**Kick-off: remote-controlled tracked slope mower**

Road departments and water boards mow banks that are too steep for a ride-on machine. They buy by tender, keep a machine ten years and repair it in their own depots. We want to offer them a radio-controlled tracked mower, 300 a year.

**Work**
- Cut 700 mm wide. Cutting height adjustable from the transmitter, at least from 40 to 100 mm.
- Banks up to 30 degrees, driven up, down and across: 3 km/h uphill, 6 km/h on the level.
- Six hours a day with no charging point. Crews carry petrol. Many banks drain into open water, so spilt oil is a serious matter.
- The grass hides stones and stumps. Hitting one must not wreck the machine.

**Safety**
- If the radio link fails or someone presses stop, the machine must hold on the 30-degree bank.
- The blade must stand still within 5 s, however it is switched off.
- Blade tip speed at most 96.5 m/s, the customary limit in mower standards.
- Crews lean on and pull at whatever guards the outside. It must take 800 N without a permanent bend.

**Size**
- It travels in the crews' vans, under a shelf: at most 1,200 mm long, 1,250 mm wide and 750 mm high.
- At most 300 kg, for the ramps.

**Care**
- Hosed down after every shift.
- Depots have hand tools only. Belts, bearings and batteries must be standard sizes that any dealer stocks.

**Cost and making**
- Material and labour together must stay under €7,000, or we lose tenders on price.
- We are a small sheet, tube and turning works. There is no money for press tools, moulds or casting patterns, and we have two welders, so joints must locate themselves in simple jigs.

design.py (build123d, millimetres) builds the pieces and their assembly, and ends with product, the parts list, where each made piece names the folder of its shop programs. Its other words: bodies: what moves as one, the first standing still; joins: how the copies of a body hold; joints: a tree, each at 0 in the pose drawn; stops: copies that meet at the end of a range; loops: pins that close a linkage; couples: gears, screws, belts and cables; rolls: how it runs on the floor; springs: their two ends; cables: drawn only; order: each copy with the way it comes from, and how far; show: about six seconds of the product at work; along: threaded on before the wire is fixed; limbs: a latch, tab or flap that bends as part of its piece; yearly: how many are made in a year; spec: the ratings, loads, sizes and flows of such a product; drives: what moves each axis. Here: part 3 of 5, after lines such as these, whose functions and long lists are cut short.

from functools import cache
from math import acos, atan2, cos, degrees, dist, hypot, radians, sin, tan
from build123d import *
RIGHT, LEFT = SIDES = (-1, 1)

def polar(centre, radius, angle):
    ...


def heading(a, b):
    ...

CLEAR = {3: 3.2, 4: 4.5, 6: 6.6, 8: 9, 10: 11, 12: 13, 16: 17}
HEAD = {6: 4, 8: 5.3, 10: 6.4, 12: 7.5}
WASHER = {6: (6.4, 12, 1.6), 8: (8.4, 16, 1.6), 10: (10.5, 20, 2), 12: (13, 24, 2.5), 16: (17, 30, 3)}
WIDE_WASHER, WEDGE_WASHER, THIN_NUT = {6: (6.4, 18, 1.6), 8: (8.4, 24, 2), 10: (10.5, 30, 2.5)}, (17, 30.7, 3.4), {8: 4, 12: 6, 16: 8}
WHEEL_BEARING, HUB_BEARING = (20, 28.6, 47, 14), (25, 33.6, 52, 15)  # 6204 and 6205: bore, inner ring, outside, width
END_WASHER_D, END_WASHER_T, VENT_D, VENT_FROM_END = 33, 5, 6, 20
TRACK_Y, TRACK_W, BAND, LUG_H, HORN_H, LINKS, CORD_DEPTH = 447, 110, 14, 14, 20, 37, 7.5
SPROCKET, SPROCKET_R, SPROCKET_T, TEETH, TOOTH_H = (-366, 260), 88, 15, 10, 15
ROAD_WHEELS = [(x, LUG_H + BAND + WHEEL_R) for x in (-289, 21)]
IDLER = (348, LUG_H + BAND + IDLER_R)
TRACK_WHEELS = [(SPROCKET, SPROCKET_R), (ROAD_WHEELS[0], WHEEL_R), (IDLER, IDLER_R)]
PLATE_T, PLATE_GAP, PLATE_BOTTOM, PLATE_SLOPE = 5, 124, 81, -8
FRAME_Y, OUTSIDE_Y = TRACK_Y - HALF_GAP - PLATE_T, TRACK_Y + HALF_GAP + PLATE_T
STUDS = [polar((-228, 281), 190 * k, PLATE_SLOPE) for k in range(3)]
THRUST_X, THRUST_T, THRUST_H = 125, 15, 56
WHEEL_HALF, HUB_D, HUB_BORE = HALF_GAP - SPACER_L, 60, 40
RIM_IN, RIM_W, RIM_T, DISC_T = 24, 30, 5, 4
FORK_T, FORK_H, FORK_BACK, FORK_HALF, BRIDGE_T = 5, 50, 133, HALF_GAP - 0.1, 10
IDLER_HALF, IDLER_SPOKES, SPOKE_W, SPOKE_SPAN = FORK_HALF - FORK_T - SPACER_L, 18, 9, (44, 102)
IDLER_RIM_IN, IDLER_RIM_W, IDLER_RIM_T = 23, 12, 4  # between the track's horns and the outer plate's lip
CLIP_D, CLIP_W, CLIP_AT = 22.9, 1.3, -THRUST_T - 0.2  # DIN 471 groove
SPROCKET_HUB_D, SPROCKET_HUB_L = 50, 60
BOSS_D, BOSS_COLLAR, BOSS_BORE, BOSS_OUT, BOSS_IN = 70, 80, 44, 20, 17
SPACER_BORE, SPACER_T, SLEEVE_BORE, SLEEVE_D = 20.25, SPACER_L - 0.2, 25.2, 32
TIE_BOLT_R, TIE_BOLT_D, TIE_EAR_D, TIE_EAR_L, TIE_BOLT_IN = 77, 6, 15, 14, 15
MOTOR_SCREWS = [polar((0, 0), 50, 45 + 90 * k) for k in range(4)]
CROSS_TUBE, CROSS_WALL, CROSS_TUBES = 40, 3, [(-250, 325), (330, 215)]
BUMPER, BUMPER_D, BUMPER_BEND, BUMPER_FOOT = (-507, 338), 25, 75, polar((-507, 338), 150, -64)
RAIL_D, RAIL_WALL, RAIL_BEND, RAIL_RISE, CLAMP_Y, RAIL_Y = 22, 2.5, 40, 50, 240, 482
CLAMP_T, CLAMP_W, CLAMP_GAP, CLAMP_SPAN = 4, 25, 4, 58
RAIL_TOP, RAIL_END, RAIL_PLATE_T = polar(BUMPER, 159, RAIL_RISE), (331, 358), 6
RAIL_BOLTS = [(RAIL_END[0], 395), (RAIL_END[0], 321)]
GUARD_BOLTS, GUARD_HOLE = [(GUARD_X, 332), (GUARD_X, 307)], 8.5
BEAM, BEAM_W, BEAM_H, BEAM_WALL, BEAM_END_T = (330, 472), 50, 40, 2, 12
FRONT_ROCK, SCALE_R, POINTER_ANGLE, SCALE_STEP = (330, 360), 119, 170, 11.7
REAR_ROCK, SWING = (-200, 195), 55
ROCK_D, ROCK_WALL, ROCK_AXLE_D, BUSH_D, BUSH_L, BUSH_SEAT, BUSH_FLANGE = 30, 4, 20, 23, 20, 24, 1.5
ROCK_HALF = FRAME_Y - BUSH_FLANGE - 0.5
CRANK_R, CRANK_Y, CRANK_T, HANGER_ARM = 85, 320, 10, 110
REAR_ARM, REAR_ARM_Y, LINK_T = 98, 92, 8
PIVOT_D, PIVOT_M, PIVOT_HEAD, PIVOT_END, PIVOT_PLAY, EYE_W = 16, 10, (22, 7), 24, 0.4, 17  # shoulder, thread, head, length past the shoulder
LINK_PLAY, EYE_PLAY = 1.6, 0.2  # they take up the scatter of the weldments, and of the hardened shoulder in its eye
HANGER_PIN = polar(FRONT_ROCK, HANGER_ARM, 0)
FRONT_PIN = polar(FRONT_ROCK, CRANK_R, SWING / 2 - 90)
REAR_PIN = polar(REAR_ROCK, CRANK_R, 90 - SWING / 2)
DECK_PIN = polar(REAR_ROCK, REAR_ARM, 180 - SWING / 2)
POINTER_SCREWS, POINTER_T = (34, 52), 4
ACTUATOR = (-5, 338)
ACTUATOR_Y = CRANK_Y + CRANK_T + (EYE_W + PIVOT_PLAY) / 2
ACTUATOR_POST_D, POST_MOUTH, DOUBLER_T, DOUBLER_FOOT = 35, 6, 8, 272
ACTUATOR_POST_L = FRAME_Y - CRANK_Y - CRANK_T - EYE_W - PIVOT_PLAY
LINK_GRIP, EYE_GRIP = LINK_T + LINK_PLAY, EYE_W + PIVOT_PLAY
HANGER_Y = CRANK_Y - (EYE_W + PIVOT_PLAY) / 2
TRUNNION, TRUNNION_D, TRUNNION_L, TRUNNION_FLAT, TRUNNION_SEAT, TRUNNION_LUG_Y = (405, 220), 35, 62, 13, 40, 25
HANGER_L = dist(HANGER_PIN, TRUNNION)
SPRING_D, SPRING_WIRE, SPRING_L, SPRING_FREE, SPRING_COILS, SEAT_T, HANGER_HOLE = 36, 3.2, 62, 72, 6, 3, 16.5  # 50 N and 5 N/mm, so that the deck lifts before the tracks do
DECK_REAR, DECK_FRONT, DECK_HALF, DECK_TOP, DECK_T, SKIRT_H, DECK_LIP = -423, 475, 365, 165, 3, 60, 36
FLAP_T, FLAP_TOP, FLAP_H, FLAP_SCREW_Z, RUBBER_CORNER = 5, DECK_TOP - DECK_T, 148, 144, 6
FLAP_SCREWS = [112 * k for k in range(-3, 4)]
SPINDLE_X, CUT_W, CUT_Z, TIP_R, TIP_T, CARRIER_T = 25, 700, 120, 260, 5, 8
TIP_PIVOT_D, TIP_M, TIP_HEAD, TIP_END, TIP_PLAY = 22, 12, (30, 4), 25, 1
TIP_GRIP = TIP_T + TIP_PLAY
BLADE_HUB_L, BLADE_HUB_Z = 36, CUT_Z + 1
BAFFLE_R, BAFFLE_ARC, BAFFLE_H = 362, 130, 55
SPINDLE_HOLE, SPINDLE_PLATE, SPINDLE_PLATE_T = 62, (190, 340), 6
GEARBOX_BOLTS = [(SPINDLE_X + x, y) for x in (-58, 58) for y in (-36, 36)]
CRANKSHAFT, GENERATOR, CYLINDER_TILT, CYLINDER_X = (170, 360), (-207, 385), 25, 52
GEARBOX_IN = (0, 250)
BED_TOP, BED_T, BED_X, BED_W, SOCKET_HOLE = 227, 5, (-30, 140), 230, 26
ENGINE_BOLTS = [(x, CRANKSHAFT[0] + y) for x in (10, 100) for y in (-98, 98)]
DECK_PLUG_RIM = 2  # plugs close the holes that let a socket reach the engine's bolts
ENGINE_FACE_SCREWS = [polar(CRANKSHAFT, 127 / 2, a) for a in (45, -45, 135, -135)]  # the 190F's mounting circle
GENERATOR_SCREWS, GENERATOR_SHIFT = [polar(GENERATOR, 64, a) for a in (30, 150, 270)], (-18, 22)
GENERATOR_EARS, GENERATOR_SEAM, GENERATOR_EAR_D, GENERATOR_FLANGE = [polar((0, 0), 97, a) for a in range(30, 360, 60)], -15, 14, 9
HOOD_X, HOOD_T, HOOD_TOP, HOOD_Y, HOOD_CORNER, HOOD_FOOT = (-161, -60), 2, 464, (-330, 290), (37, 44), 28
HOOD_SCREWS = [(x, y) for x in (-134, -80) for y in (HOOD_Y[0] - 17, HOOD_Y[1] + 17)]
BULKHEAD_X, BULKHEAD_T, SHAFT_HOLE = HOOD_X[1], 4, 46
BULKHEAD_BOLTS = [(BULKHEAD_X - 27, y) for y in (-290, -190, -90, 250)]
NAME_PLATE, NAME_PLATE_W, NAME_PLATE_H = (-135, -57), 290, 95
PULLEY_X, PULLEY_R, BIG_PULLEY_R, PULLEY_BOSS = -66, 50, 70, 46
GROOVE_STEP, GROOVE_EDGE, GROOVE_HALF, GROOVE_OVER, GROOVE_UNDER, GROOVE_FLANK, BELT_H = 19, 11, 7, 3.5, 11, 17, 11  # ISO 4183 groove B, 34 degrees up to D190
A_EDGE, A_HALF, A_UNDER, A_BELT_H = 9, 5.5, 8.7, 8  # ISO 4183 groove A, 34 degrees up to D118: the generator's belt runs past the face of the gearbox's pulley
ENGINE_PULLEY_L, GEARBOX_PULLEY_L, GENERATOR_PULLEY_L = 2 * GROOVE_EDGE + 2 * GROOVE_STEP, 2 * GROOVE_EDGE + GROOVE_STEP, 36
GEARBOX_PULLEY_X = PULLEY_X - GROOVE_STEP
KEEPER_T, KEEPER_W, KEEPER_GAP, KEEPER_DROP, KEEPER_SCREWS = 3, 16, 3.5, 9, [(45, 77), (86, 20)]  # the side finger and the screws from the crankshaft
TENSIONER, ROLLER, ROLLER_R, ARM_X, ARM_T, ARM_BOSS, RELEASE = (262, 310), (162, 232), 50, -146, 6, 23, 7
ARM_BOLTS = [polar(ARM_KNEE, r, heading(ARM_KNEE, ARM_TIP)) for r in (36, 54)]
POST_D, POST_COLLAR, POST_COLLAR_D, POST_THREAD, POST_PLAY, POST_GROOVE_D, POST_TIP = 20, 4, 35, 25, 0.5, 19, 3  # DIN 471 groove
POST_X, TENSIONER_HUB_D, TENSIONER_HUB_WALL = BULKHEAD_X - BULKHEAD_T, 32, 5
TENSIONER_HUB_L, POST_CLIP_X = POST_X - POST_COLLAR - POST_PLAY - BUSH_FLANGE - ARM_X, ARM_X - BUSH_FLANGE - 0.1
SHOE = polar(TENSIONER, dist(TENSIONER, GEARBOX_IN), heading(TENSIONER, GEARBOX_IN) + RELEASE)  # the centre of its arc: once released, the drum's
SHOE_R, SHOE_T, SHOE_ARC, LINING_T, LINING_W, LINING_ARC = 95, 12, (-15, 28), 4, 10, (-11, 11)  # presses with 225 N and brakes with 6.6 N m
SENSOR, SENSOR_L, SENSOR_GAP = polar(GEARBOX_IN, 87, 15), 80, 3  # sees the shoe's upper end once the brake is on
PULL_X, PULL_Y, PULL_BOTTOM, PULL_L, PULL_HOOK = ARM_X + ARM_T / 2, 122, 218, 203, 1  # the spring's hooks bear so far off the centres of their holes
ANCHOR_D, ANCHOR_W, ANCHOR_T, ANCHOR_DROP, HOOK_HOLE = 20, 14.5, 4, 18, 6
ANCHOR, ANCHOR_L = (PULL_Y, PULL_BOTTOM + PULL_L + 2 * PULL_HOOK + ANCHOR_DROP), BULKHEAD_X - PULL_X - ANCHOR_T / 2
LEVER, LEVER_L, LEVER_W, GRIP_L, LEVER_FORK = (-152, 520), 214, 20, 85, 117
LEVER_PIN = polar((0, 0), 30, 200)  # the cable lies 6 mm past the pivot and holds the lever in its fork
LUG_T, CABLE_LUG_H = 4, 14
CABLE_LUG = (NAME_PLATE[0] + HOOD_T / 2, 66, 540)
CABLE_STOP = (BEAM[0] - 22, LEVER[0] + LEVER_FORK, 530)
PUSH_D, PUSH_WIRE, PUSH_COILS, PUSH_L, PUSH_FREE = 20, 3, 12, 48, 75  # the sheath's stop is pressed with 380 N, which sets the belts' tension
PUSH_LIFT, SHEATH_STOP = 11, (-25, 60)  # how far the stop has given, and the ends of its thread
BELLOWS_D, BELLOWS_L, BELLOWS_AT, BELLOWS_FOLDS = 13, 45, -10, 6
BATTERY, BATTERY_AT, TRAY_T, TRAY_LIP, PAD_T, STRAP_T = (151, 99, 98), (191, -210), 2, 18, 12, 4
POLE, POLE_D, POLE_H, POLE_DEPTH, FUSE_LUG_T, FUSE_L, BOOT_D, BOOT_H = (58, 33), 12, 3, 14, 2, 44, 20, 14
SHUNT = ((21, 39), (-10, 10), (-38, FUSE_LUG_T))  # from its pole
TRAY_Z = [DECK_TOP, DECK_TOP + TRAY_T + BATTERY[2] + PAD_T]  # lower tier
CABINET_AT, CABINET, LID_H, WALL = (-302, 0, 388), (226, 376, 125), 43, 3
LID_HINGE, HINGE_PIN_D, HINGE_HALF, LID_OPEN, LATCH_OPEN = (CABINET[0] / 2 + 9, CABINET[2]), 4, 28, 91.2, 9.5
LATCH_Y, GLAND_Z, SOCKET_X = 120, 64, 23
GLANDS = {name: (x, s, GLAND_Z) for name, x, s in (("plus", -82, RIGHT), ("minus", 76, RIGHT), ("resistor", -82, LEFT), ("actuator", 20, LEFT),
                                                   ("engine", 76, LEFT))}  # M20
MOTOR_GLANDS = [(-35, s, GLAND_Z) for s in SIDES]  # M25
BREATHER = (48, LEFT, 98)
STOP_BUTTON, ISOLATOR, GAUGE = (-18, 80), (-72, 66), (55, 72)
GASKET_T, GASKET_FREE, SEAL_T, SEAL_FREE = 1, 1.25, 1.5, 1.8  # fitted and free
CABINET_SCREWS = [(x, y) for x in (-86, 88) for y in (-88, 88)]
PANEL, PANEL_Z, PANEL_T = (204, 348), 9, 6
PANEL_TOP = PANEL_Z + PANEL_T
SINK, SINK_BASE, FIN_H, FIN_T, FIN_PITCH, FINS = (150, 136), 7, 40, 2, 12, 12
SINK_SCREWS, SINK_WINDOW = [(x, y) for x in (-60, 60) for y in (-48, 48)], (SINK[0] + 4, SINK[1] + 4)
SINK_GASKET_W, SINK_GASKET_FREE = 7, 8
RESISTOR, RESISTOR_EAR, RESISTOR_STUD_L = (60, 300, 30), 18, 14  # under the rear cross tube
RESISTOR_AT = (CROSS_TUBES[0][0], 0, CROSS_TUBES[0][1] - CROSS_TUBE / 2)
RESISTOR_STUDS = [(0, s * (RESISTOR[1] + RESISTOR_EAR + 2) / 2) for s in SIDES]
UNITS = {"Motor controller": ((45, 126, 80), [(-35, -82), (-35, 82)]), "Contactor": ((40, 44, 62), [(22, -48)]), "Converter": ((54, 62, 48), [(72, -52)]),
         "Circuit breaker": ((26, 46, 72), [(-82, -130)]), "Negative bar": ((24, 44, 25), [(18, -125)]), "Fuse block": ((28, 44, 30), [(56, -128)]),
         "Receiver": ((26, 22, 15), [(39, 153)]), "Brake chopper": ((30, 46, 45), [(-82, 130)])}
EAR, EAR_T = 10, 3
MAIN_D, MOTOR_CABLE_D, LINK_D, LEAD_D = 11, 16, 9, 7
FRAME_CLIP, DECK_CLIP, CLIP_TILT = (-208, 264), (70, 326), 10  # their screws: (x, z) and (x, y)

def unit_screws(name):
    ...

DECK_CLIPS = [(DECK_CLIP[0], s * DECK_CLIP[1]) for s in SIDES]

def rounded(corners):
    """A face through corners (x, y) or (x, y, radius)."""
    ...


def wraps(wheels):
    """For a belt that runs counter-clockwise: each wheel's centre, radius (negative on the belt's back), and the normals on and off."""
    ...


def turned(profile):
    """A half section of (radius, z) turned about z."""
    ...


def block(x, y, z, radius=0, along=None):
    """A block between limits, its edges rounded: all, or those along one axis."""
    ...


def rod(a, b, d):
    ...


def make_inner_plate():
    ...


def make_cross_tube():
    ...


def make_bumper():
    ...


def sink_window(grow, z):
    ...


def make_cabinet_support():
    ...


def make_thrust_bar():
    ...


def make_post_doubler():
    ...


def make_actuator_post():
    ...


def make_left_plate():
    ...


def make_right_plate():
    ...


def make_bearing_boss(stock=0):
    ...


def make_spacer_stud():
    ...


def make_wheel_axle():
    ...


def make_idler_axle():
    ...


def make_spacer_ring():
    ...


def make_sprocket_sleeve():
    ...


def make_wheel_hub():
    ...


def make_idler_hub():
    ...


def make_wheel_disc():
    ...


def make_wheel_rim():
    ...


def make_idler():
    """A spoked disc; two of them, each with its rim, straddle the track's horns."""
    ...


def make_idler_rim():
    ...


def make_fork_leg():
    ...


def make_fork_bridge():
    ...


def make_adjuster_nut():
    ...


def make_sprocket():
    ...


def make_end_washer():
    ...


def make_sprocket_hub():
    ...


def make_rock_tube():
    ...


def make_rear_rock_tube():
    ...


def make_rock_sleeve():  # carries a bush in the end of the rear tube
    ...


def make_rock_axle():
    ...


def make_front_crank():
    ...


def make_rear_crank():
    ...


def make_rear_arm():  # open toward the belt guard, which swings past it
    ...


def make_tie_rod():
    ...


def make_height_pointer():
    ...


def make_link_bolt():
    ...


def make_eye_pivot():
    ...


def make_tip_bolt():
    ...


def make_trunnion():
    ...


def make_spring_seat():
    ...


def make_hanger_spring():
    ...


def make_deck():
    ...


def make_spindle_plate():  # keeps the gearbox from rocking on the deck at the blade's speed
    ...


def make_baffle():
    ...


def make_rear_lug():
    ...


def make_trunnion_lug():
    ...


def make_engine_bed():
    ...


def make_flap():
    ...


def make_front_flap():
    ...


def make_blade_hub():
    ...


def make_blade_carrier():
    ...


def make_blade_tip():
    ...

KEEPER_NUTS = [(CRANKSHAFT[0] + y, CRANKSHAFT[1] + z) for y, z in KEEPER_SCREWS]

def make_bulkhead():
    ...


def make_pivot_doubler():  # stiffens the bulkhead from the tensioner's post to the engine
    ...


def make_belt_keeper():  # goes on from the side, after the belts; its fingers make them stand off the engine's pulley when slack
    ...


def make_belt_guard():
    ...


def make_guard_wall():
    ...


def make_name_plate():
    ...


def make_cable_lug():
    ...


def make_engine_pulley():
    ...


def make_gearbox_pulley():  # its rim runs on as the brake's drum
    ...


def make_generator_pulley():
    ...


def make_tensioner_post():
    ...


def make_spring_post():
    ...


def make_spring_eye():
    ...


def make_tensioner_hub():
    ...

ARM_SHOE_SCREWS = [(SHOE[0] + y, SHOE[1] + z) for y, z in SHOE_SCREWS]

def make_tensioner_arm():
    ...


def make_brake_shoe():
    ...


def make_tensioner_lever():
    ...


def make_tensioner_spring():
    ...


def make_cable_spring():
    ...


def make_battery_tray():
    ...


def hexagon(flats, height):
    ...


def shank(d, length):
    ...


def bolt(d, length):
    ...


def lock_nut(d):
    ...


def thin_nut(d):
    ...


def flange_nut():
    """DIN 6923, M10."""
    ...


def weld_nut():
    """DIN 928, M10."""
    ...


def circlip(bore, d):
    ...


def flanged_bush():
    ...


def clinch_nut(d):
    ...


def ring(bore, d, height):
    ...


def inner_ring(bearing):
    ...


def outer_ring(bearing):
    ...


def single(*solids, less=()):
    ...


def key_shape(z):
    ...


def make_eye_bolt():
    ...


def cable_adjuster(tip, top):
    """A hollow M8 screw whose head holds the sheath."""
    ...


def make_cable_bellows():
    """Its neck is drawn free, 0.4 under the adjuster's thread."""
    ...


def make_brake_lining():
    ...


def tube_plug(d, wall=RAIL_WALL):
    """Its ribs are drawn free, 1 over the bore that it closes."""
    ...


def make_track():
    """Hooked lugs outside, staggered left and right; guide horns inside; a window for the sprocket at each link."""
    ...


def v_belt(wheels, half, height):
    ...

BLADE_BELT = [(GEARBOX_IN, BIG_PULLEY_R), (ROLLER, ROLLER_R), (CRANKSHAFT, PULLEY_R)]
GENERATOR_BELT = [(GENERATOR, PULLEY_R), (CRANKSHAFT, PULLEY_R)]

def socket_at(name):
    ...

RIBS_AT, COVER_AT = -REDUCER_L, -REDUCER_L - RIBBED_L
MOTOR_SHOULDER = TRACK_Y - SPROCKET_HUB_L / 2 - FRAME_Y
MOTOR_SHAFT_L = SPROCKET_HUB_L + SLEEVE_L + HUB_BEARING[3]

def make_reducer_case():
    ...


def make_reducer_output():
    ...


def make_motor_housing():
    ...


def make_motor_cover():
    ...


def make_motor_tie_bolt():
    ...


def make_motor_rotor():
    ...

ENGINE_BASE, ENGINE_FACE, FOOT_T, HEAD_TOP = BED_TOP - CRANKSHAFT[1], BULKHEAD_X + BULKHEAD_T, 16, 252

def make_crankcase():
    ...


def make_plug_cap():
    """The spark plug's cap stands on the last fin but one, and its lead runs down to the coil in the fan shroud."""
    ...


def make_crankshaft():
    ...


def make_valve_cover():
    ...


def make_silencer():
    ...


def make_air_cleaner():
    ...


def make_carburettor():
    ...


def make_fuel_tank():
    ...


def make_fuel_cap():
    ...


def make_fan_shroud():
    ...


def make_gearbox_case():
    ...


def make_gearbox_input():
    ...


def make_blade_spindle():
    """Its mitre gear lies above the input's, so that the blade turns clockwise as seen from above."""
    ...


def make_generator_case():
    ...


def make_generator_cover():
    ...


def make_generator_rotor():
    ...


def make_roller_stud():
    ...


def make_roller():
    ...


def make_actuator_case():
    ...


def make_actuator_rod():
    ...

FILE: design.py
# Bought: batteries, cabinet and electrics
BATTERY_POLES = [(s * POLE[0], POLE[1]) for s in SIDES]  # minus, plus


def make_battery():
    x, y, z = BATTERY[0] / 2, BATTERY[1] / 2, BATTERY[2]
    seam = block((-x, x), (-y, y), (z - 15, z - 14)) - block((1 - x, x - 1), (1 - y, y - 1), (0, z))
    return single(block((-x, x), (-y, y), (0, z), 3), *(rod((*p, z), (*p, z + POLE_H), POLE_D) for p in BATTERY_POLES),
                  less=[seam, block((-40, 40), (14, 44), (z - 1, z), 4, Axis.Z), *(rod((*p, z + POLE_H - POLE_DEPTH), (*p, z + POLE_H), 6) for p in BATTERY_POLES)])


def make_battery_fuse():
    return single(block((-14, 7), (-7, 7), (0, FUSE_LUG_T)), rod((0, 0, 0), (0, 0, FUSE_LUG_T + POLE_H), POLE_D), block((-FUSE_L, -12), (-10, 10), (0, 16), 2),
                  less=[rod((0, 0, 0), (0, 0, FUSE_LUG_T + POLE_H), CLEAR[6])])


def make_shunt():
    return single(block((-7, SHUNT[0][0] + 3), (-7, 7), (0, FUSE_LUG_T)), block(*SHUNT, 2, Axis.Z), less=[rod((0, 0, 0), (0, 0, FUSE_LUG_T), CLEAR[6])])


def pole_boot(outlet):
    """Its neck is drawn free, 0.4 under the pole."""
    r, neck, room = BOOT_D / 2, POLE_D / 2 - 0.2, POLE_H + HEAD[6] + 1
    return single(turned([(neck, 0), (r, 0), (r, room, 2), (LINK_D / 2 + 1.5, BOOT_H), (outlet / 2, BOOT_H), (outlet / 2, room), (neck + 1, room), (neck + 1, POLE_H),
                          (neck, POLE_H)]))


def make_heat_sink():  # its base ends on z = 0
    x, y = SINK[0] / 2, SINK[1] / 2
    fins = [block((-x, x), (v - FIN_T / 2, v + FIN_T / 2), (-SINK_BASE - FIN_H, -SINK_BASE)) for v in (FIN_PITCH * (k - (FINS - 1) / 2) for k in range(FINS))]
    return single(block((-x, x), (-y, y), (-SINK_BASE, 0)), *fins, less=[rod((*p, -SINK_BASE), (*p, 0), CLEAR[4]) for p in SINK_SCREWS])


def make_sink_gasket():
    return single(sink_window(SINK_GASKET_W, (0, SINK_GASKET_FREE)), less=[sink_window(0, (0, SINK_GASKET_FREE))])


def make_brake_resistor():  # it hangs under z = 0
    x, y, z = RESISTOR[0] / 2, RESISTOR[1] / 2, RESISTOR[2]
    ribs = [block((u - 2, u + 2), (-y, y), (-z, 3 - z)) for u in range(-24, 25, 8)]
    return single(block((-x, x), (-y, y), (-z, 0)), block((-14, 14), (-y - RESISTOR_EAR, y + RESISTOR_EAR), (-EAR_T, 0)),
                  less=ribs + [rod((*p, -EAR_T), (*p, 0), CLEAR[6]) for p in RESISTOR_STUDS])


def cabinet_block(grow, z, radius=10):
    x, y = CABINET[0] / 2 + grow, CABINET[1] / 2 + grow
    return block((-x, x), (-y, y), z, radius + grow, Axis.Z)


def hinge_bore(s, d):
    return rod((LID_HINGE[0], s * LATCH_Y - HINGE_HALF, LID_HINGE[1]), (LID_HINGE[0], s * LATCH_Y + HINGE_HALF, LID_HINGE[1]), d)


def make_cabinet():
    x, y, z = CABINET[0] / 2, CABINET[1] / 2, CABINET[2]
    with BuildPart() as part:
        add([cabinet_block(0, (0, z)), cabinet_block(3, (z - 7, z)), block((-x - 12, -x), (-14, 14), (z - 7, z - 2), 4, Axis.Z)])
        add([block((-x - 3, -x), (s * LATCH_Y - 32, s * LATCH_Y + 32), (z - 50, z - 7)) for s in SIDES])
        for s in SIDES:
            add([block((x, LID_HINGE[0]), (s * LATCH_Y + u - 6, s * LATCH_Y + u + 6), (z - 22, z - 1)) for u in (-22, 22)])
            add([rod((LID_HINGE[0], s * LATCH_Y + u - 6, z), (LID_HINGE[0], s * LATCH_Y + u + 6, z), 7.6) for u in (-22, 22)])
            add(hinge_bore(s, HINGE_PIN_D - 0.05), mode=Mode.SUBTRACT)
        add(cabinet_block(-WALL, (WALL, z)), mode=Mode.SUBTRACT)
        add([rod((u, v, 0), (u, v, PANEL_Z - SEAL_T), 16) for u, v in CABINET_SCREWS])
        add([rod((u, v, 0), (u, v, PANEL_Z), CLEAR[6]) for u, v in CABINET_SCREWS], mode=Mode.SUBTRACT)
        add(sink_window(0, (0, WALL)), mode=Mode.SUBTRACT)
        add([rod((u, s * (y - WALL), high), (u, s * y, high), d + 0.4) for d, places in ((20, [*GLANDS.values(), BREATHER]), (25, MOTOR_GLANDS)) for u, s, high in places]
            + [rod((-x, *p), (WALL - x, *p), 22.3) for p in (STOP_BUTTON, ISOLATOR)], mode=Mode.SUBTRACT)
        add([block((-x, WALL - x), (GAUGE[0] - 27, GAUGE[0] + 27), (GAUGE[1] - 13, GAUGE[1] + 13)),
            block((SOCKET_X - 14, SOCKET_X + 14), (-y, WALL - y), (GLAND_Z - 10, GLAND_Z + 10))], mode=Mode.SUBTRACT)
    return part.part


def make_cabinet_lid():
    z, top = CABINET[2], CABINET[2] + LID_H
    crown = cabinet_block(0, (z, top))
    with BuildPart() as part:
        add([crown.fillet(4, crown.faces().sort_by(Axis.Z)[-1].edges()), cabinet_block(3, (z, z + 8))])
        for s in SIDES:
            add([rod((LID_HINGE[0], s * LATCH_Y - 15.7, z), (LID_HINGE[0], s * LATCH_Y + 15.7, z), 7.6),
                block((CABINET[0] / 2, LID_HINGE[0]), (s * LATCH_Y - 15.7, s * LATCH_Y + 15.7), (z + 0.5, z + 3.8))])
            add(hinge_bore(s, HINGE_PIN_D + 0.2), mode=Mode.SUBTRACT)
        add([cabinet_block(-WALL, (z, top - WALL)), make_lid_gasket()], mode=Mode.SUBTRACT)
    return part.part


def make_lid_gasket():
    z = (CABINET[2] - 0.8, CABINET[2] + 2.2)  # squeezed by a quarter
    return single(cabinet_block(1.5, z), less=[cabinet_block(-1.5, z)])


def make_latch():
    with BuildPart() as part:
        with BuildSketch(Plane.XZ):
            add(rounded([(0, -54), (1.5, -51), (1.5, -50), (0, -50), (0, 8), (2.5, 8), (2.5, 11), (-6, 11, 3), (-6, -20), (-3, -42), (-9, -54), (-6, -55)]))
        extrude(amount=28, both=True)
        add([block((-8, -5), (y - 2, y + 2), (-16, 4)) for y in range(-18, 19, 9)], mode=Mode.SUBTRACT)
    return part.part


# Panel parts stand on z = 0 with the wall below it
def gland(d, bore):
    r = d / 2
    return single(hexagon(d + 4, 5), Pos(0, 0, 7) * hexagon(d + 2, 10), turned([(0, -WALL - 7), (r, -WALL - 7), (r, 17), (r + 0.8, 17), (r - 2, 25), (0, 25)]),
        less=[rod((0, 0, -12), (0, 0, 26), bore)])


def panel_nut(d):
    return single(hexagon(d + 6, 5), less=[rod((0, 0, 0), (0, 0, 5), d)])


def make_stop_base():
    return single(turned([(0, -40), (15, -40), (15, -WALL), (11, -WALL), (11, 9), (4, 9), (4, 20), (0, 20)]))


def make_stop_button():
    return single(turned([(4, 9), (10, 9), (10, 20), (19, 22), (20, 34, 3), (0, 37), (0, 21), (4, 21)]))


def make_isolator():
    return single(turned([(0, -40), (22, -40), (22, -WALL), (11, -WALL), (11, 9), (4, 9), (4, 20), (0, 20)]))


def make_isolator_key():
    return single(rod((0, 0, 9), (0, 0, 22), 16), block((-21, 21), (-5, 5), (18, 32), 4), less=[rod((0, 0, 9), (0, 0, 20), 8)])


def make_gauge():
    face = GASKET_T + 3
    return single(block((-30, 30), (-16, 16), (GASKET_T, face), 2, Axis.Z), block((-27, 27), (-13, 13), (-18, GASKET_T)),
        block((-27.7, 27.7), (-6, 6), (-WALL - 3, -WALL)),
                  less=[block((-23, 23), (-10, 10), (face - 1, face))])


def panel_gasket(x, y):
    """For a cut-out of these half sizes."""
    return single(block((-x - 3, x + 3), (-y - 3, y + 3), (0, GASKET_FREE), 4, Axis.Z), less=[block((-x, x), (-y, y), (0, GASKET_FREE))])


def make_socket():
    plate = extrude(Plane.XY.offset(GASKET_T) * rounded([(-34, 0, 5), (0, -23, 18), (34, 0, 5), (0, 23, 18)]), 3, dir=(0, 0, 1), mode=Mode.PRIVATE)
    return single(plate, block((-17, 17), (-13, 13), (GASKET_T, 8), 4, Axis.Z), block((-14, 14), (-10, 10), (-18, GASKET_T)),
        block((-14.7, 14.7), (-5, 5), (-WALL - 3, -WALL)),
                  less=[block((-11, 11), (-8, 8), (6, 8), 3, Axis.Z)])


def make_breather():
    return single(hexagon(24, 5), turned([(0, -WALL - 7), (10, -WALL - 7), (10, 5), (11, 5), (11, 9, 2), (0, 9)]))


def panel_unit(name):
    (x, y, z), screws = UNITS[name][0], unit_screws(name)
    ears = [block((u - EAR / 2, u + EAR / 2), (v - EAR / 2, v + EAR / 2), (0, EAR_T)) for u, v in screws]
    less = [rod((u, v, 0), (u, v, EAR_T), CLEAR[4]) for u, v in screws]
    if name == "Motor controller":
        less += [block((s * x / 2 - 3, s * x / 2 + 3), (-y / 2 + 4, y / 2 - 4), (h, h + 4)) for s in SIDES for h in range(8, z - 8, 8)]
    return single(block((-x / 2, x / 2), (-y / 2, y / 2), (0, z), 3, Axis.Z), *ears, less=less)


# Placing
UP, DOWN, FORE, AFT, ACROSS = (0, 0, 1), (0, 0, -1), (1, 0, 0), (-1, 0, 0), (0, 1, 0)


def xyz(p, y):
    return (p[0], y, p[1])


def at(point, way=UP, x=None):
    return Plane(point, x_dir=x or ((0, 1, 0) if way[0] else FORE), z_dir=way).location


def outward(p, y, s, spin=0):
    """On side s at this distance from the middle, the piece's z pointing out."""
    return at(xyz(p, s * y), (0, s, 0), xyz(polar((0, 0), 1, spin), 0))


def inward(p, y, s):
    return outward(p, -y, -s)


def upright(s, y, t, p=(0, 0), spin=0):
    """A flat piece drawn in (x, z), from y to y + t on side s."""
    return outward(p, -(y + t) if s == LEFT else y, RIGHT, spin)


def facing(way, x, p=(0, 0)):
    """In the belt drive: at x and (y, z), the piece's z along way."""
    return at((x, *p), way)


def in_cabinet(x, y, z):
    return (CABINET_AT[0] + x, CABINET_AT[1] + y, CABINET_AT[2] + z)


def on_front(place):
    return at(in_cabinet(-CABINET[0] / 2, *place), AFT)


def hanger(s, down=0, flip=False):
    """So far down the hanger from its eye."""
    angle = heading(TRUNNION, HANGER_PIN)
    return Plane(xyz(polar(HANGER_PIN, -down, angle), s * HANGER_Y), x_dir=xyz(polar((0, 0), 1, angle - 90), 0),
        z_dir=xyz(polar((0, 0), -1 if flip else 1, angle), 0)).location


def clamp(s, turn=0):
    angle = RAIL_RISE + turn
    return Plane(xyz(BUMPER, s * CLAMP_Y), x_dir=xyz(polar((0, 0), 1, angle - 90), 0), z_dir=xyz(polar((0, 0), 1, angle), 0)).location


def bearing_seats(half):
    return (TRACK_Y - half, TRACK_Y + half - WHEEL_BEARING[3])


def under_deck(places):
    return [at((*p, DECK_TOP - DECK_T), DOWN) for p in places]


def pointer(s):
    return outward(FRONT_ROCK, CRANK_Y + CRANK_T, s, POINTER_ANGLE)


ENGINE = Pos(0, *CRANKSHAFT)
BUMPER_OUT = xyz(polar((0, 0), 1, heading(BUMPER, BUMPER_FOOT)), 0)
ACTUATOR_AT = outward(ACTUATOR, ACTUATOR_Y, RIGHT, heading(ACTUATOR, FRONT_PIN))
INNER_FACE = FRAME_Y + PLATE_T
SEAT_LOW = HANGER_L - TRUNNION_FLAT
SEAT_HIGH = SEAT_LOW - SPRING_L - 2 * SEAT_T
TIPS = [(SPINDLE_X + s * TIP_R, 0) for s in SIDES]
PULLEYS = [(PULLEY_X, CRANKSHAFT, ENGINE_PULLEY_L), (GEARBOX_PULLEY_X, GEARBOX_IN, GEARBOX_PULLEY_L), (PULLEY_X, GENERATOR, GENERATOR_PULLEY_L)]
SHAFT_ENDS = [(outward(SPROCKET, FRAME_Y + MOTOR_SHOULDER, s), SPROCKET_HUB_L, MOTOR_SHAFT_L) for s in SIDES] + [(facing(AFT, x, p), length, length)
    for x, p, length in PULLEYS] + [
    (at((SPINDLE_X, 0, BLADE_HUB_Z + BLADE_HUB_L), DOWN), BLADE_HUB_L, BLADE_HUB_L)]
FLAP_FACES = [(DECK_REAR, AFT), (DECK_FRONT, FORE)]
LEVER_X = BEAM[0] - LINK_T / 2
LINK_PIVOTS = [outward(p, CRANK_Y + CRANK_T + LINK_GRIP, LEFT) for p in (FRONT_PIN, REAR_PIN)] + [
    inward(DECK_PIN, REAR_ARM_Y - LINK_PLAY / 2, s) for s in SIDES] + [facing(AFT, LEVER_X - LINK_PLAY / 2, LEVER)]
EYE_PIVOTS = [inward(HANGER_PIN, CRANK_Y - EYE_GRIP, s) for s in SIDES] + [outward(FRONT_PIN, FRAME_Y - ACTUATOR_POST_L, RIGHT),
    inward(ACTUATOR, CRANK_Y + CRANK_T, RIGHT)]
TIP_PIVOTS = [at((*p, CUT_Z - TIP_PLAY / 2), DOWN) for p in TIPS]
CARRIER_Z = CUT_Z + TIP_T + TIP_PLAY / 2


def behind(place, depth):
    """Where the nut sits, so far behind a bolt's head."""
    return place * Pos(0, 0, -depth) * Rot(180, 0, 0)


RAIL_BOLT_AT = [outward(p, INNER_FACE + RAIL_PLATE_T, s) for s in SIDES for p in RAIL_BOLTS]
GUARD_BOLT_AT = [(outward(p, INNER_FACE + t, s), PLATE_T + RAIL_D + t) for s in SIDES for p, t in zip(GUARD_BOLTS, (RAIL_PLATE_T, 0))]
CLAMP_BOLT_AT = [clamp(s) * Pos(u * CLAMP_SPAN / 2, 0, CLAMP_GAP / 2 + CLAMP_T) for s in SIDES for u in SIDES]
ENGINE_BOLT_AT = [at((*p, BED_TOP - BED_T), DOWN) for p in ENGINE_BOLTS]

DECK_PLUG_AT = [place * Pos(0, 0, SPINDLE_PLATE_T if y < SPINDLE_PLATE[1] / 2 else 0) for place, (_, y) in zip(under_deck(ENGINE_BOLTS), ENGINE_BOLTS)]
FLAP_SCREW_AT = [facing(way, x + way[0] * FLAP_T, (y, FLAP_SCREW_Z)) for x, way in FLAP_FACES for y in FLAP_SCREWS]
LEVER_STOP, DECK_STOP = at(Vector(CABLE_STOP) + (0, LUG_T / 2, 0), ACROSS), at(Vector(CABLE_LUG) + (CABLE_LUG_H, 0, 0), (0, -1, 0))
SHOE_X = ARM_X + ARM_T
SENSOR_X = SHOE_X + SHOE_T + SENSOR_GAP
CABLE_PIN = (LEVER[0] + LEVER_PIN[0], LEVER[1] + LEVER_PIN[1])
POLES = [(tier, s, end) for tier in (0, 1) for s in SIDES for end in SIDES]
PLUS_POLE, MINUS_POLE = (1, RIGHT, -1), (0, RIGHT, 1)
POLE_LUGS = {PLUS_POLE: FUSE_LUG_T + POLE_H, MINUS_POLE: FUSE_LUG_T}


def pole(tier, s, end, x=0, y=0, z=POLE_H + HEAD[6]):
    """On the batteries of the right side the aft end is plus, on those of the left the fore end."""
    return (BATTERY_AT[0] + end * POLE[0] + x, BATTERY_AT[1] + s * (BATTERY[1] / 2 + POLE[1]) + y, TRAY_Z[tier] + TRAY_T + BATTERY[2] + z)


def on_side(x, s, z=GLAND_Z):
    return at(in_cabinet(x, s * CABINET[1] / 2, z), (0, s, 0))


CABINET_SCREW_AT = [at(in_cabinet(x, y, PANEL_TOP)) for x, y in CABINET_SCREWS]
MOTOR_AT = [outward(SPROCKET, FRAME_Y, s) for s in SIDES]
COVER_PLACES = [MOTOR_AT[0], MOTOR_AT[1] * Rot(0, 0, -90)]  # both sockets lie forward and up
PLUG_AT = {"right": COVER_PLACES[0] * socket_at("motor"), "left": COVER_PLACES[1] * socket_at("motor"), "generator": Pos(0, *GENERATOR) * socket_at("generator"),
           "engine": ENGINE * socket_at("engine"), "actuator": ACTUATOR_AT * socket_at("actuator")}
CLIP_AT_FRAME = {s: at(xyz(FRAME_CLIP, s * FRAME_Y), (0, -s, 0), xyz(polar((0, 0), -s, CLIP_TILT), 0)) for s in SIDES}
CLIP_AT_DECK = {s: at((*p, DECK_TOP), UP, (s, 0, 0)) for s, p in zip(SIDES, DECK_CLIPS)}
RESISTOR_STUD_AT = [at(Vector(RESISTOR_AT) + (*p, 0), DOWN) for p in RESISTOR_STUDS]

if __name__ == "__main__":
    def copies(piece, places):
        return [place * piece for place in places]

    motors = MOTOR_AT
    wheels = [(p, s) for s in SIDES for p in ROAD_WHEELS]
    bearings = [outward(p, y, s) for p, s in wheels for y in bearing_seats(WHEEL_HALF)] + [outward(IDLER, y, s) for s in SIDES for y in bearing_seats(IDLER_HALF)]
    studs = [(p, s) for s in SIDES for p in ROAD_WHEELS + STUDS]
    rock_shafts = (FRONT_ROCK, REAR_ROCK)
    assembly = Compound(children=[
        *copies(make_inner_plate(), [upright(s, FRAME_Y, PLATE_T) for s in SIDES]),  # Inner plate
        *copies(make_cross_tube(), [outward(p, 0, LEFT) for p in CROSS_TUBES]),  # Cross tube
        make_bumper(),  # Bumper-1
        Pos(CABINET_AT) * make_cabinet_support(),  # Cabinet support-1
        *copies(make_thrust_bar(), [at((THRUST_X, s * TRACK_Y, IDLER[1]), FORE, (0, s, 0)) for s in SIDES]),  # Thrust bar
        upright(RIGHT, FRAME_Y - DOUBLER_T, DOUBLER_T) * make_post_doubler(),  # Post doubler-1
        outward(ACTUATOR, FRAME_Y - ACTUATOR_POST_L, RIGHT) * make_actuator_post(),  # Actuator post-1
        *copies(make_reducer_case(), motors),  # Reducer case
        *copies(make_reducer_output(), [m * Pos(0, 0, MOTOR_SHOULDER) for m in motors]),  # Reducer output
        *copies(ring(35.04, 72, 19), [m * Pos(0, 0, -26) for m in motors]),  # Output bearing
        *copies(make_motor_housing(), motors),  # Motor housing
        *copies(ring(81, 124, 57), [m * Pos(0, 0, COVER_AT + 20) for m in motors]),  # Motor stator
        *copies(make_motor_rotor(), motors),  # Motor rotor
        *copies(ring(17, 40, 12), [m * Pos(0, 0, z) for m in motors for z in (RIBS_AT, COVER_AT)]),  # Rotor bearing
        *copies(ring(42, 64, 4), [m * Pos(0, 0, COVER_AT + 12) for m in motors]),  # Hall encoder
        *copies(ring(17.5, 105, 43), [m * Pos(0, 0, COVER_AT - 43) for m in motors]),  # Motor brake
        *copies(make_motor_cover(), COVER_PLACES),  # Motor cover
        *copies(make_motor_tie_bolt(), [m * Rot(0, 0, 90 * k) * at((TIE_BOLT_R, 0, COVER_AT - TIE_EAR_L), DOWN) for m in motors for k in range(4)]),  # Motor tie bolt
        *copies(bolt(8, 20), [m * Pos(x, y, PLATE_T) for m in motors for x, y in MOTOR_SCREWS]),  # Motor screw
        *copies(single(key_shape(0)), [end * Pos(0, 0, hub / 2) for end, hub, _ in SHAFT_ENDS]),  # Key
        *copies(make_end_washer(), [end * Pos(0, 0, length) for end, _, length in SHAFT_ENDS]),  # End washer
        *copies(bolt(10, 25), [end * Pos(0, 0, length + END_WASHER_T) for end, _, length in SHAFT_ENDS]),  # End screw
        *copies(make_sprocket_hub(), [end for end, _, _ in SHAFT_ENDS[:2]]),  # Sprocket hub
        *copies(make_sprocket(), [upright(s, TRACK_Y - SPROCKET_T / 2, SPROCKET_T, SPROCKET, wraps(TRACK_WHEELS)[0][2]) for s in SIDES]),  # Sprocket
        *copies(make_sprocket_sleeve(), [outward(SPROCKET, TRACK_Y + SPROCKET_HUB_L / 2, s) for s in SIDES]),  # Sprocket sleeve
        *copies(inner_ring(HUB_BEARING), [inward(SPROCKET, OUTSIDE_Y, s) for s in SIDES]),  # Hub bearing inner
        *copies(outer_ring(HUB_BEARING), [inward(SPROCKET, OUTSIDE_Y, s) for s in SIDES]),  # Hub bearing outer
        *copies(make_bearing_boss(), [outward(SPROCKET, OUTSIDE_Y, s) for s in SIDES]),  # Bearing boss
        *copies(single(rod((0, 0, 0), (0, 0, 7), HUB_BEARING[2] + 0.3)), [inward(SPROCKET, OUTSIDE_Y + BOSS_OUT, s) for s in SIDES]),  # Hub cap
        outward((0, 0), OUTSIDE_Y, RIGHT) * make_right_plate(),  # Right plate-1
        outward((0, 0), -OUTSIDE_Y, RIGHT) * make_left_plate(),  # Left plate-1
        *copies(make_spacer_stud(), [outward(p, TRACK_Y, s) for s in SIDES for p in STUDS]),  # Spacer stud
        *copies(make_wheel_axle(), [outward(p, TRACK_Y, s) for p, s in wheels]),  # Wheel axle
        *copies(make_wheel_hub(), [outward(p, TRACK_Y, s) for p, s in wheels]),  # Wheel hub
        *copies(make_wheel_disc(), [outward(p, u * s * TRACK_Y + RIM_IN + 2, u) for p, s in wheels for u in SIDES]),  # Wheel disc
        *copies(make_wheel_rim(), [outward(p, u * s * TRACK_Y + RIM_IN, u) for p, s in wheels for u in SIDES]),  # Wheel rim
        *copies(inner_ring(WHEEL_BEARING), bearings),  # Wheel bearing inner
        *copies(outer_ring(WHEEL_BEARING), bearings),  # Wheel bearing outer
        *copies(make_spacer_ring(), [outward(p, y, s) for p, s, half in [(*w, WHEEL_HALF) for w in wheels] + [(IDLER, s, IDLER_HALF) for s in SIDES] for y in (TRACK_Y - half - SPACER_T, TRACK_Y + half)]),  # Spacer ring
        *copies(bolt(12, 25), [inward(p, FRAME_Y, s) for p, s in studs]),  # Axle screw
        *copies(ring(*WASHER[12]), [outward(p, OUTSIDE_Y, s) for p, s in studs]),  # Plate washer
        *copies(lock_nut(12), [outward(p, OUTSIDE_Y + WASHER[12][2], s) for p, s in studs]),  # Plate nut
        *copies(make_idler(), [outward(IDLER, u * s * TRACK_Y + IDLER_RIM_IN + (IDLER_RIM_W - DISC_T) / 2, u) for s in SIDES for u in SIDES]),  # Idler
        *copies(make_idler_rim(), [outward(IDLER, u * s * TRACK_Y + IDLER_RIM_IN, u) for s in SIDES for u in SIDES]),  # Idler rim
        *copies(make_idler_hub(), [outward(IDLER, TRACK_Y, s) for s in SIDES]),  # Idler hub
        *copies(make_idler_axle(), [outward(IDLER, TRACK_Y, s) for s in SIDES]),  # Idler axle
        *copies(make_fork_leg(), [upright(u, u * s * TRACK_Y + FORK_HALF - FORK_T, FORK_T, IDLER) for s in SIDES for u in SIDES]),  # Fork leg
        *copies(make_fork_bridge(), [at((IDLER[0] - FORK_BACK, s * TRACK_Y, IDLER[1]), FORE) for s in SIDES]),  # Fork bridge
        *copies(single(shank(16, 110)), [at((IDLER[0] - FORK_BACK + BRIDGE_T / 2, s * TRACK_Y, IDLER[1]), FORE) for s in SIDES]),  # Adjuster rod
        *copies(make_adjuster_nut(), [at((THRUST_X + THRUST_T, s * TRACK_Y, IDLER[1]), FORE) for s in SIDES]),  # Adjuster nut
        *copies(circlip(CLIP_D, 30), [at((THRUST_X - 0.25, s * TRACK_Y, IDLER[1]), AFT) for s in SIDES]),  # Adjuster circlip
        *copies(ring(*WASHER[16]), [outward(IDLER, OUTSIDE_Y, s) for s in SIDES]),  # Idler washer
        *copies(ring(*WEDGE_WASHER), [inward(IDLER, FRAME_Y, s) for s in SIDES]),  # Idler lock washer
        *copies(thin_nut(16), [inward(IDLER, FRAME_Y - WEDGE_WASHER[2], s) for s in SIDES]),  # Idler inner nut
        *copies(lock_nut(16), [outward(IDLER, OUTSIDE_Y + WASHER[16][2], s) for s in SIDES]),  # Idler nut
        *copies(make_track(), [outward((0, 0), -s * TRACK_Y, RIGHT) for s in SIDES]),  # Track
        outward(FRONT_ROCK, 0, LEFT) * make_rock_tube(),  # Rock tube-1
        outward(REAR_ROCK, 0, LEFT) * make_rear_rock_tube(),  # Rear rock tube-1
        *copies(make_rock_sleeve(), [inward(REAR_ROCK, ROCK_HALF, s) for s in SIDES]),  # Rock sleeve
        *copies(make_rock_axle(), [outward(p, 0, LEFT) for p in rock_shafts]),  # Rock axle
        *copies(flanged_bush(), [inward(p, ROCK_HALF + BUSH_FLANGE, s) for p in rock_shafts for s in SIDES] + [facing(FORE, ARM_X - BUSH_FLANGE, TENSIONER), facing(AFT, ARM_X + TENSIONER_HUB_L + BUSH_FLANGE, TENSIONER)]),  # Rock bush
        *copies(ring(*WIDE_WASHER[10]), [outward(REAR_ROCK, INNER_FACE, s) for s in SIDES]),  # Rock washer
        *copies(bolt(10, 20), [outward(REAR_ROCK, INNER_FACE + 2.5, s) for s in SIDES]),  # Rock screw
        *copies(make_front_crank(), [upright(s, CRANK_Y, CRANK_T, FRONT_ROCK) for s in SIDES]),  # Front crank
        upright(LEFT, CRANK_Y, CRANK_T, REAR_ROCK, heading(REAR_ROCK, REAR_PIN)) * make_rear_crank(),  # Rear crank-1
        *copies(make_rear_arm(), [upright(s, REAR_ARM_Y, LINK_T, REAR_ROCK, heading(REAR_ROCK, DECK_PIN)) for s in SIDES]),  # Rear arm
        upright(LEFT, CRANK_Y + CRANK_T + LINK_PLAY / 2, LINK_T, REAR_PIN, heading(REAR_PIN, FRONT_PIN)) * make_tie_rod(),  # Tie rod-1
        *copies(make_height_pointer(), [pointer(s) for s in SIDES]),  # Height pointer
        *copies(bolt(6, 12), [pointer(s) * Pos(r, 0, POINTER_T) for s in SIDES for r in POINTER_SCREWS]),  # Pointer screw
        *copies(make_link_bolt(), LINK_PIVOTS),  # Link bolt
        *copies(lock_nut(PIVOT_M), [behind(p, LINK_GRIP + t) for p, t in zip(LINK_PIVOTS[:2] + LINK_PIVOTS[4:], (CRANK_T, CRANK_T, LINK_T))]),  # Link nut
        *copies(weld_nut(), [behind(p, LINK_GRIP + LINK_T) for p in LINK_PIVOTS[2:4]]),  # Lug nut
        *copies(make_eye_pivot(), EYE_PIVOTS),  # Eye pivot
        *copies(lock_nut(PIVOT_M), [behind(p, EYE_GRIP + CRANK_T) for p in EYE_PIVOTS[:3]]),  # Eye nut
        ACTUATOR_AT * make_actuator_case(),  # Actuator case-1
        ACTUATOR_AT * make_actuator_rod(),  # Actuator rod-1
        *copies(make_eye_bolt(), [hanger(s) for s in SIDES]),  # Hanger bolt
        *copies(make_trunnion(), [hanger(s, HANGER_L) * Rot(0, 0, 90) for s in SIDES]),  # Trunnion
        *copies(make_spring_seat(), [place for s in SIDES for place in (hanger(s, SEAT_LOW), hanger(s, SEAT_HIGH, True))]),  # Spring seat
        *copies(make_hanger_spring(), [hanger(s, SEAT_LOW - SEAT_T) for s in SIDES]),  # Hanger spring
        *copies(lock_nut(16), [place for s in SIDES for place in (hanger(s, SEAT_HIGH), hanger(s, HANGER_L + TRUNNION_FLAT, True))]),  # Hanger nut
        at((0, 0, DECK_TOP), DOWN) * make_deck(),  # Deck-1
        Pos(0, 0, DECK_TOP - DECK_T - SPINDLE_PLATE_T) * make_spindle_plate(),  # Spindle plate-1
        *copies(clinch_nut(6), under_deck(HOOD_SCREWS)),  # Guard nut
        Pos(SPINDLE_X, 0, DECK_TOP - DECK_T - BAFFLE_H) * Rot(0, 0, 180 - BAFFLE_ARC / 2) * make_baffle(),  # Baffle-1
        *copies(make_rear_lug(), [upright(s, REAR_ARM_Y + LINK_T + LINK_PLAY / 2, LINK_T, (DECK_PIN[0], DECK_TOP)) for s in SIDES]),  # Rear lug
        *copies(make_trunnion_lug(), [upright(s, HANGER_Y + u * TRUNNION_LUG_Y - LINK_T / 2, LINK_T, (TRUNNION[0], DECK_TOP)) for s in SIDES for u in SIDES]),  # Trunnion lug
        Pos(sum(BED_X) / 2, CRANKSHAFT[0], BED_TOP) * make_engine_bed(),  # Engine bed-1
        facing(FORE, DECK_REAR - FLAP_T) * make_flap(),  # Flap-1
        facing(FORE, DECK_FRONT) * make_front_flap(),  # Front flap-1
        *copies(ring(*WIDE_WASHER[6]), FLAP_SCREW_AT),  # Flap washer
        *copies(bolt(6, 20), [p * Pos(0, 0, WIDE_WASHER[6][2]) for p in FLAP_SCREW_AT]),  # Flap screw
        *copies(lock_nut(6), [behind(p, FLAP_T + DECK_T) for p in FLAP_SCREW_AT]),  # Flap nut
        Pos(SPINDLE_X, 0, DECK_TOP) * make_gearbox_case(),  # Gearbox case-1
        SHAFT_ENDS[3][0] * make_gearbox_input(),  # Gearbox input-1
        SHAFT_ENDS[5][0] * make_blade_spindle(),  # Blade spindle-1
        *copies(bolt(10, 35), [p * Pos(0, 0, SPINDLE_PLATE_T) for p in under_deck(GEARBOX_BOLTS)]),  # Gearbox bolt
        *copies(lock_nut(10), [behind(p, DECK_T + 12) for p in under_deck(GEARBOX_BOLTS)]),  # Gearbox nut
        SHAFT_ENDS[5][0] * make_blade_hub(),  # Blade hub-1
        Pos(SPINDLE_X, 0, CARRIER_Z) * make_blade_carrier(),  # Blade carrier-1
        *copies(make_blade_tip(), [at((*p, CUT_Z), UP, (s, 0, 0)) for p, s in zip(TIPS, SIDES)]),  # Blade tip
        *copies(make_tip_bolt(), TIP_PIVOTS),  # Tip bolt
        *copies(lock_nut(TIP_M), [behind(p, TIP_GRIP + CARRIER_T) for p in TIP_PIVOTS]),  # Tip nut
        ENGINE * make_crankcase(),  # Engine crankcase-1
        SHAFT_ENDS[2][0] * make_crankshaft(),  # Engine crankshaft-1
        ENGINE * make_valve_cover(),  # Valve cover-1
        ENGINE * make_silencer(),  # Silencer-1
        ENGINE * make_air_cleaner(),  # Air cleaner-1
        ENGINE * make_carburettor(),  # Carburettor-1
        ENGINE * make_fuel_tank(),  # Fuel tank-1
        ENGINE * make_fuel_cap(),  # Fuel cap-1
        ENGINE * make_fan_shroud(),  # Fan shroud-1
        ENGINE * make_plug_cap(),  # Spark plug cap-1
        *copies(bolt(10, 35), ENGINE_BOLT_AT),  # Engine bolt
        *copies(flange_nut(), [behind(p, FOOT_T + BED_T) for p in ENGINE_BOLT_AT]),  # Engine nut
        *copies(tube_plug(SOCKET_HOLE + 2 * DECK_PLUG_RIM, DECK_PLUG_RIM), DECK_PLUG_AT),  # Deck plug
        facing(FORE, BULKHEAD_X + BULKHEAD_T) * make_bulkhead(),  # Bulkhead-1
        *copies(bolt(8, 20), under_deck(BULKHEAD_BOLTS)),  # Bulkhead bolt
        *copies(lock_nut(8), [behind(p, DECK_T + BULKHEAD_T) for p in under_deck(BULKHEAD_BOLTS)]),  # Bulkhead nut
        facing(FORE, POST_X) * make_pivot_doubler(),  # Pivot doubler-1
        facing(AFT, BULKHEAD_X, CRANKSHAFT) * make_belt_keeper(),  # Belt keeper-1
        *copies(clinch_nut(6), [facing(FORE, ENGINE_FACE, p) for p in KEEPER_NUTS]),  # Keeper nut
        *copies(bolt(6, 12), [facing(AFT, BULKHEAD_X - KEEPER_T, p) for p in KEEPER_NUTS]),  # Keeper screw
        *copies(ring(*WASHER[8]), [facing(AFT, BULKHEAD_X, p) for p in GENERATOR_SCREWS]),  # Slot washer
        *copies(bolt(8, 20), [facing(AFT, BULKHEAD_X - t, p) for p, t in zip(ENGINE_FACE_SCREWS + GENERATOR_SCREWS, [0, BULKHEAD_T, 0, 0] + [WASHER[8][2]] * 3)]),  # Bulkhead screw
        Pos(0, *GENERATOR) * make_generator_case(),  # Generator case-1
        Pos(0, *GENERATOR) * make_generator_cover(),  # Generator cover-1
        *copies(bolt(6, 20), [Pos(0, *GENERATOR) * facing(FORE, GENERATOR_SEAM + GENERATOR_FLANGE, p) for p in GENERATOR_EARS]),  # Generator screw
        SHAFT_ENDS[4][0] * make_generator_rotor(),  # Generator rotor-1
        SHAFT_ENDS[2][0] * make_engine_pulley(),  # Engine pulley-1
        SHAFT_ENDS[3][0] * make_gearbox_pulley(),  # Gearbox pulley-1
        SHAFT_ENDS[4][0] * make_generator_pulley(),  # Generator pulley-1
        facing(FORE, PULLEY_X - A_EDGE) * v_belt(GENERATOR_BELT, A_HALF, A_BELT_H),  # Generator belt-1
        *copies(v_belt(BLADE_BELT, GROOVE_HALF, BELT_H), [facing(FORE, PULLEY_X - GROOVE_EDGE - k * GROOVE_STEP) for k in (1, 2)]),  # Blade belt
        facing(FORE, POST_X, TENSIONER) * make_tensioner_post(),  # Tensioner post-1
        facing(AFT, POST_CLIP_X - 0.05, TENSIONER) * circlip(POST_GROOVE_D, 24.2),  # Post circlip-1
        facing(FORE, BULKHEAD_X - ANCHOR_L / 2, ANCHOR) * make_spring_post(),  # Spring post-1
        facing(FORE, ENGINE_FACE, ANCHOR) * bolt(10, 20),  # Post screw-1
        facing(FORE, PULL_X - ANCHOR_T / 2, ANCHOR) * make_spring_eye(),  # Spring eye-1
        facing(AFT, PULL_X - ANCHOR_T / 2, ANCHOR) * bolt(10, 20),  # Spring eye screw-1
        facing(FORE, ENGINE_FACE, TENSIONER) * lock_nut(12),  # Post nut-1
        facing(FORE, ARM_X, TENSIONER) * make_tensioner_hub(),  # Tensioner hub-1
        facing(FORE, ARM_X) * make_tensioner_arm(),  # Tensioner arm-1
        facing(FORE, ARM_X + ARM_T) * make_tensioner_lever(),  # Tensioner lever-1
        *copies(bolt(6, 20), [facing(AFT, ARM_X, p) for p in ARM_BOLTS]),  # Lever bolt
        *copies(lock_nut(6), [facing(FORE, ARM_X + 2 * ARM_T, p) for p in ARM_BOLTS]),  # Lever nut
        facing(FORE, ARM_X + ARM_T, ROLLER) * make_roller_stud(),  # Roller stud-1
        facing(FORE, ARM_X + ARM_T, ROLLER) * make_roller(),  # Roller-1
        facing(AFT, ARM_X, ROLLER) * ring(*WASHER[12]),  # Roller washer-1
        facing(AFT, ARM_X - WASHER[12][2], ROLLER) * bolt(12, 25),  # Roller screw-1
        facing(FORE, SHOE_X, SHOE) * make_brake_shoe(),  # Brake shoe-1
        facing(FORE, SHOE_X + (SHOE_T - LINING_W) / 2, SHOE) * make_brake_lining(),  # Brake lining-1
        *copies(bolt(6, 16), [facing(AFT, ARM_X, p) for p in ARM_SHOE_SCREWS]),  # Shoe screw
        facing(AFT, SENSOR_X + SENSOR_L, SENSOR) * single(rod((0, 0, 0), (0, 0, SENSOR_L), 12)),  # Clutch sensor-1
        *copies(thin_nut(12), [facing(FORE, ENGINE_FACE, SENSOR), facing(AFT, BULKHEAD_X, SENSOR)]),  # Sensor nut
        Pos(PULL_X, PULL_Y, PULL_BOTTOM + PULL_HOOK) * make_tensioner_spring(),  # Tensioner spring-1
        make_belt_guard(),  # Belt guard-1
        facing(FORE, HOOD_X[0] + 1) * make_guard_wall(),  # Guard wall-1
        Pos(*NAME_PLATE, HOOD_TOP) * make_name_plate(),  # Name plate-1
        at(CABLE_LUG, ACROSS, UP) * make_cable_lug(),  # Cable lug-1
        LEVER_STOP * cable_adjuster(-16, 12),  # Cable adjuster-1
        behind(LEVER_STOP, -BELLOWS_AT) * make_cable_bellows(),  # Cable bellows-1
        DECK_STOP * cable_adjuster(*SHEATH_STOP),  # Sheath stop-1
        DECK_STOP * make_cable_spring(),  # Cable spring-1
        DECK_STOP * Pos(0, 0, PUSH_L) * ring(*WIDE_WASHER[8]),  # Cable washer-1
        behind(DECK_STOP, LUG_T + PUSH_LIFT) * lock_nut(8),  # Sheath stop nut-1
        *copies(thin_nut(8), [LEVER_STOP, behind(LEVER_STOP, LUG_T)] + [DECK_STOP * Pos(0, 0, PUSH_L + WIDE_WASHER[8][2] + k * THIN_NUT[8]) for k in (1, 0)]),  # Cable nut
        *copies(bolt(6, 10), [at((*p, DECK_TOP + HOOD_T)) for p in HOOD_SCREWS]),  # Guard screw
        *copies(make_battery_tray(), [Pos(*BATTERY_AT, z) for z in TRAY_Z]),  # Battery tray
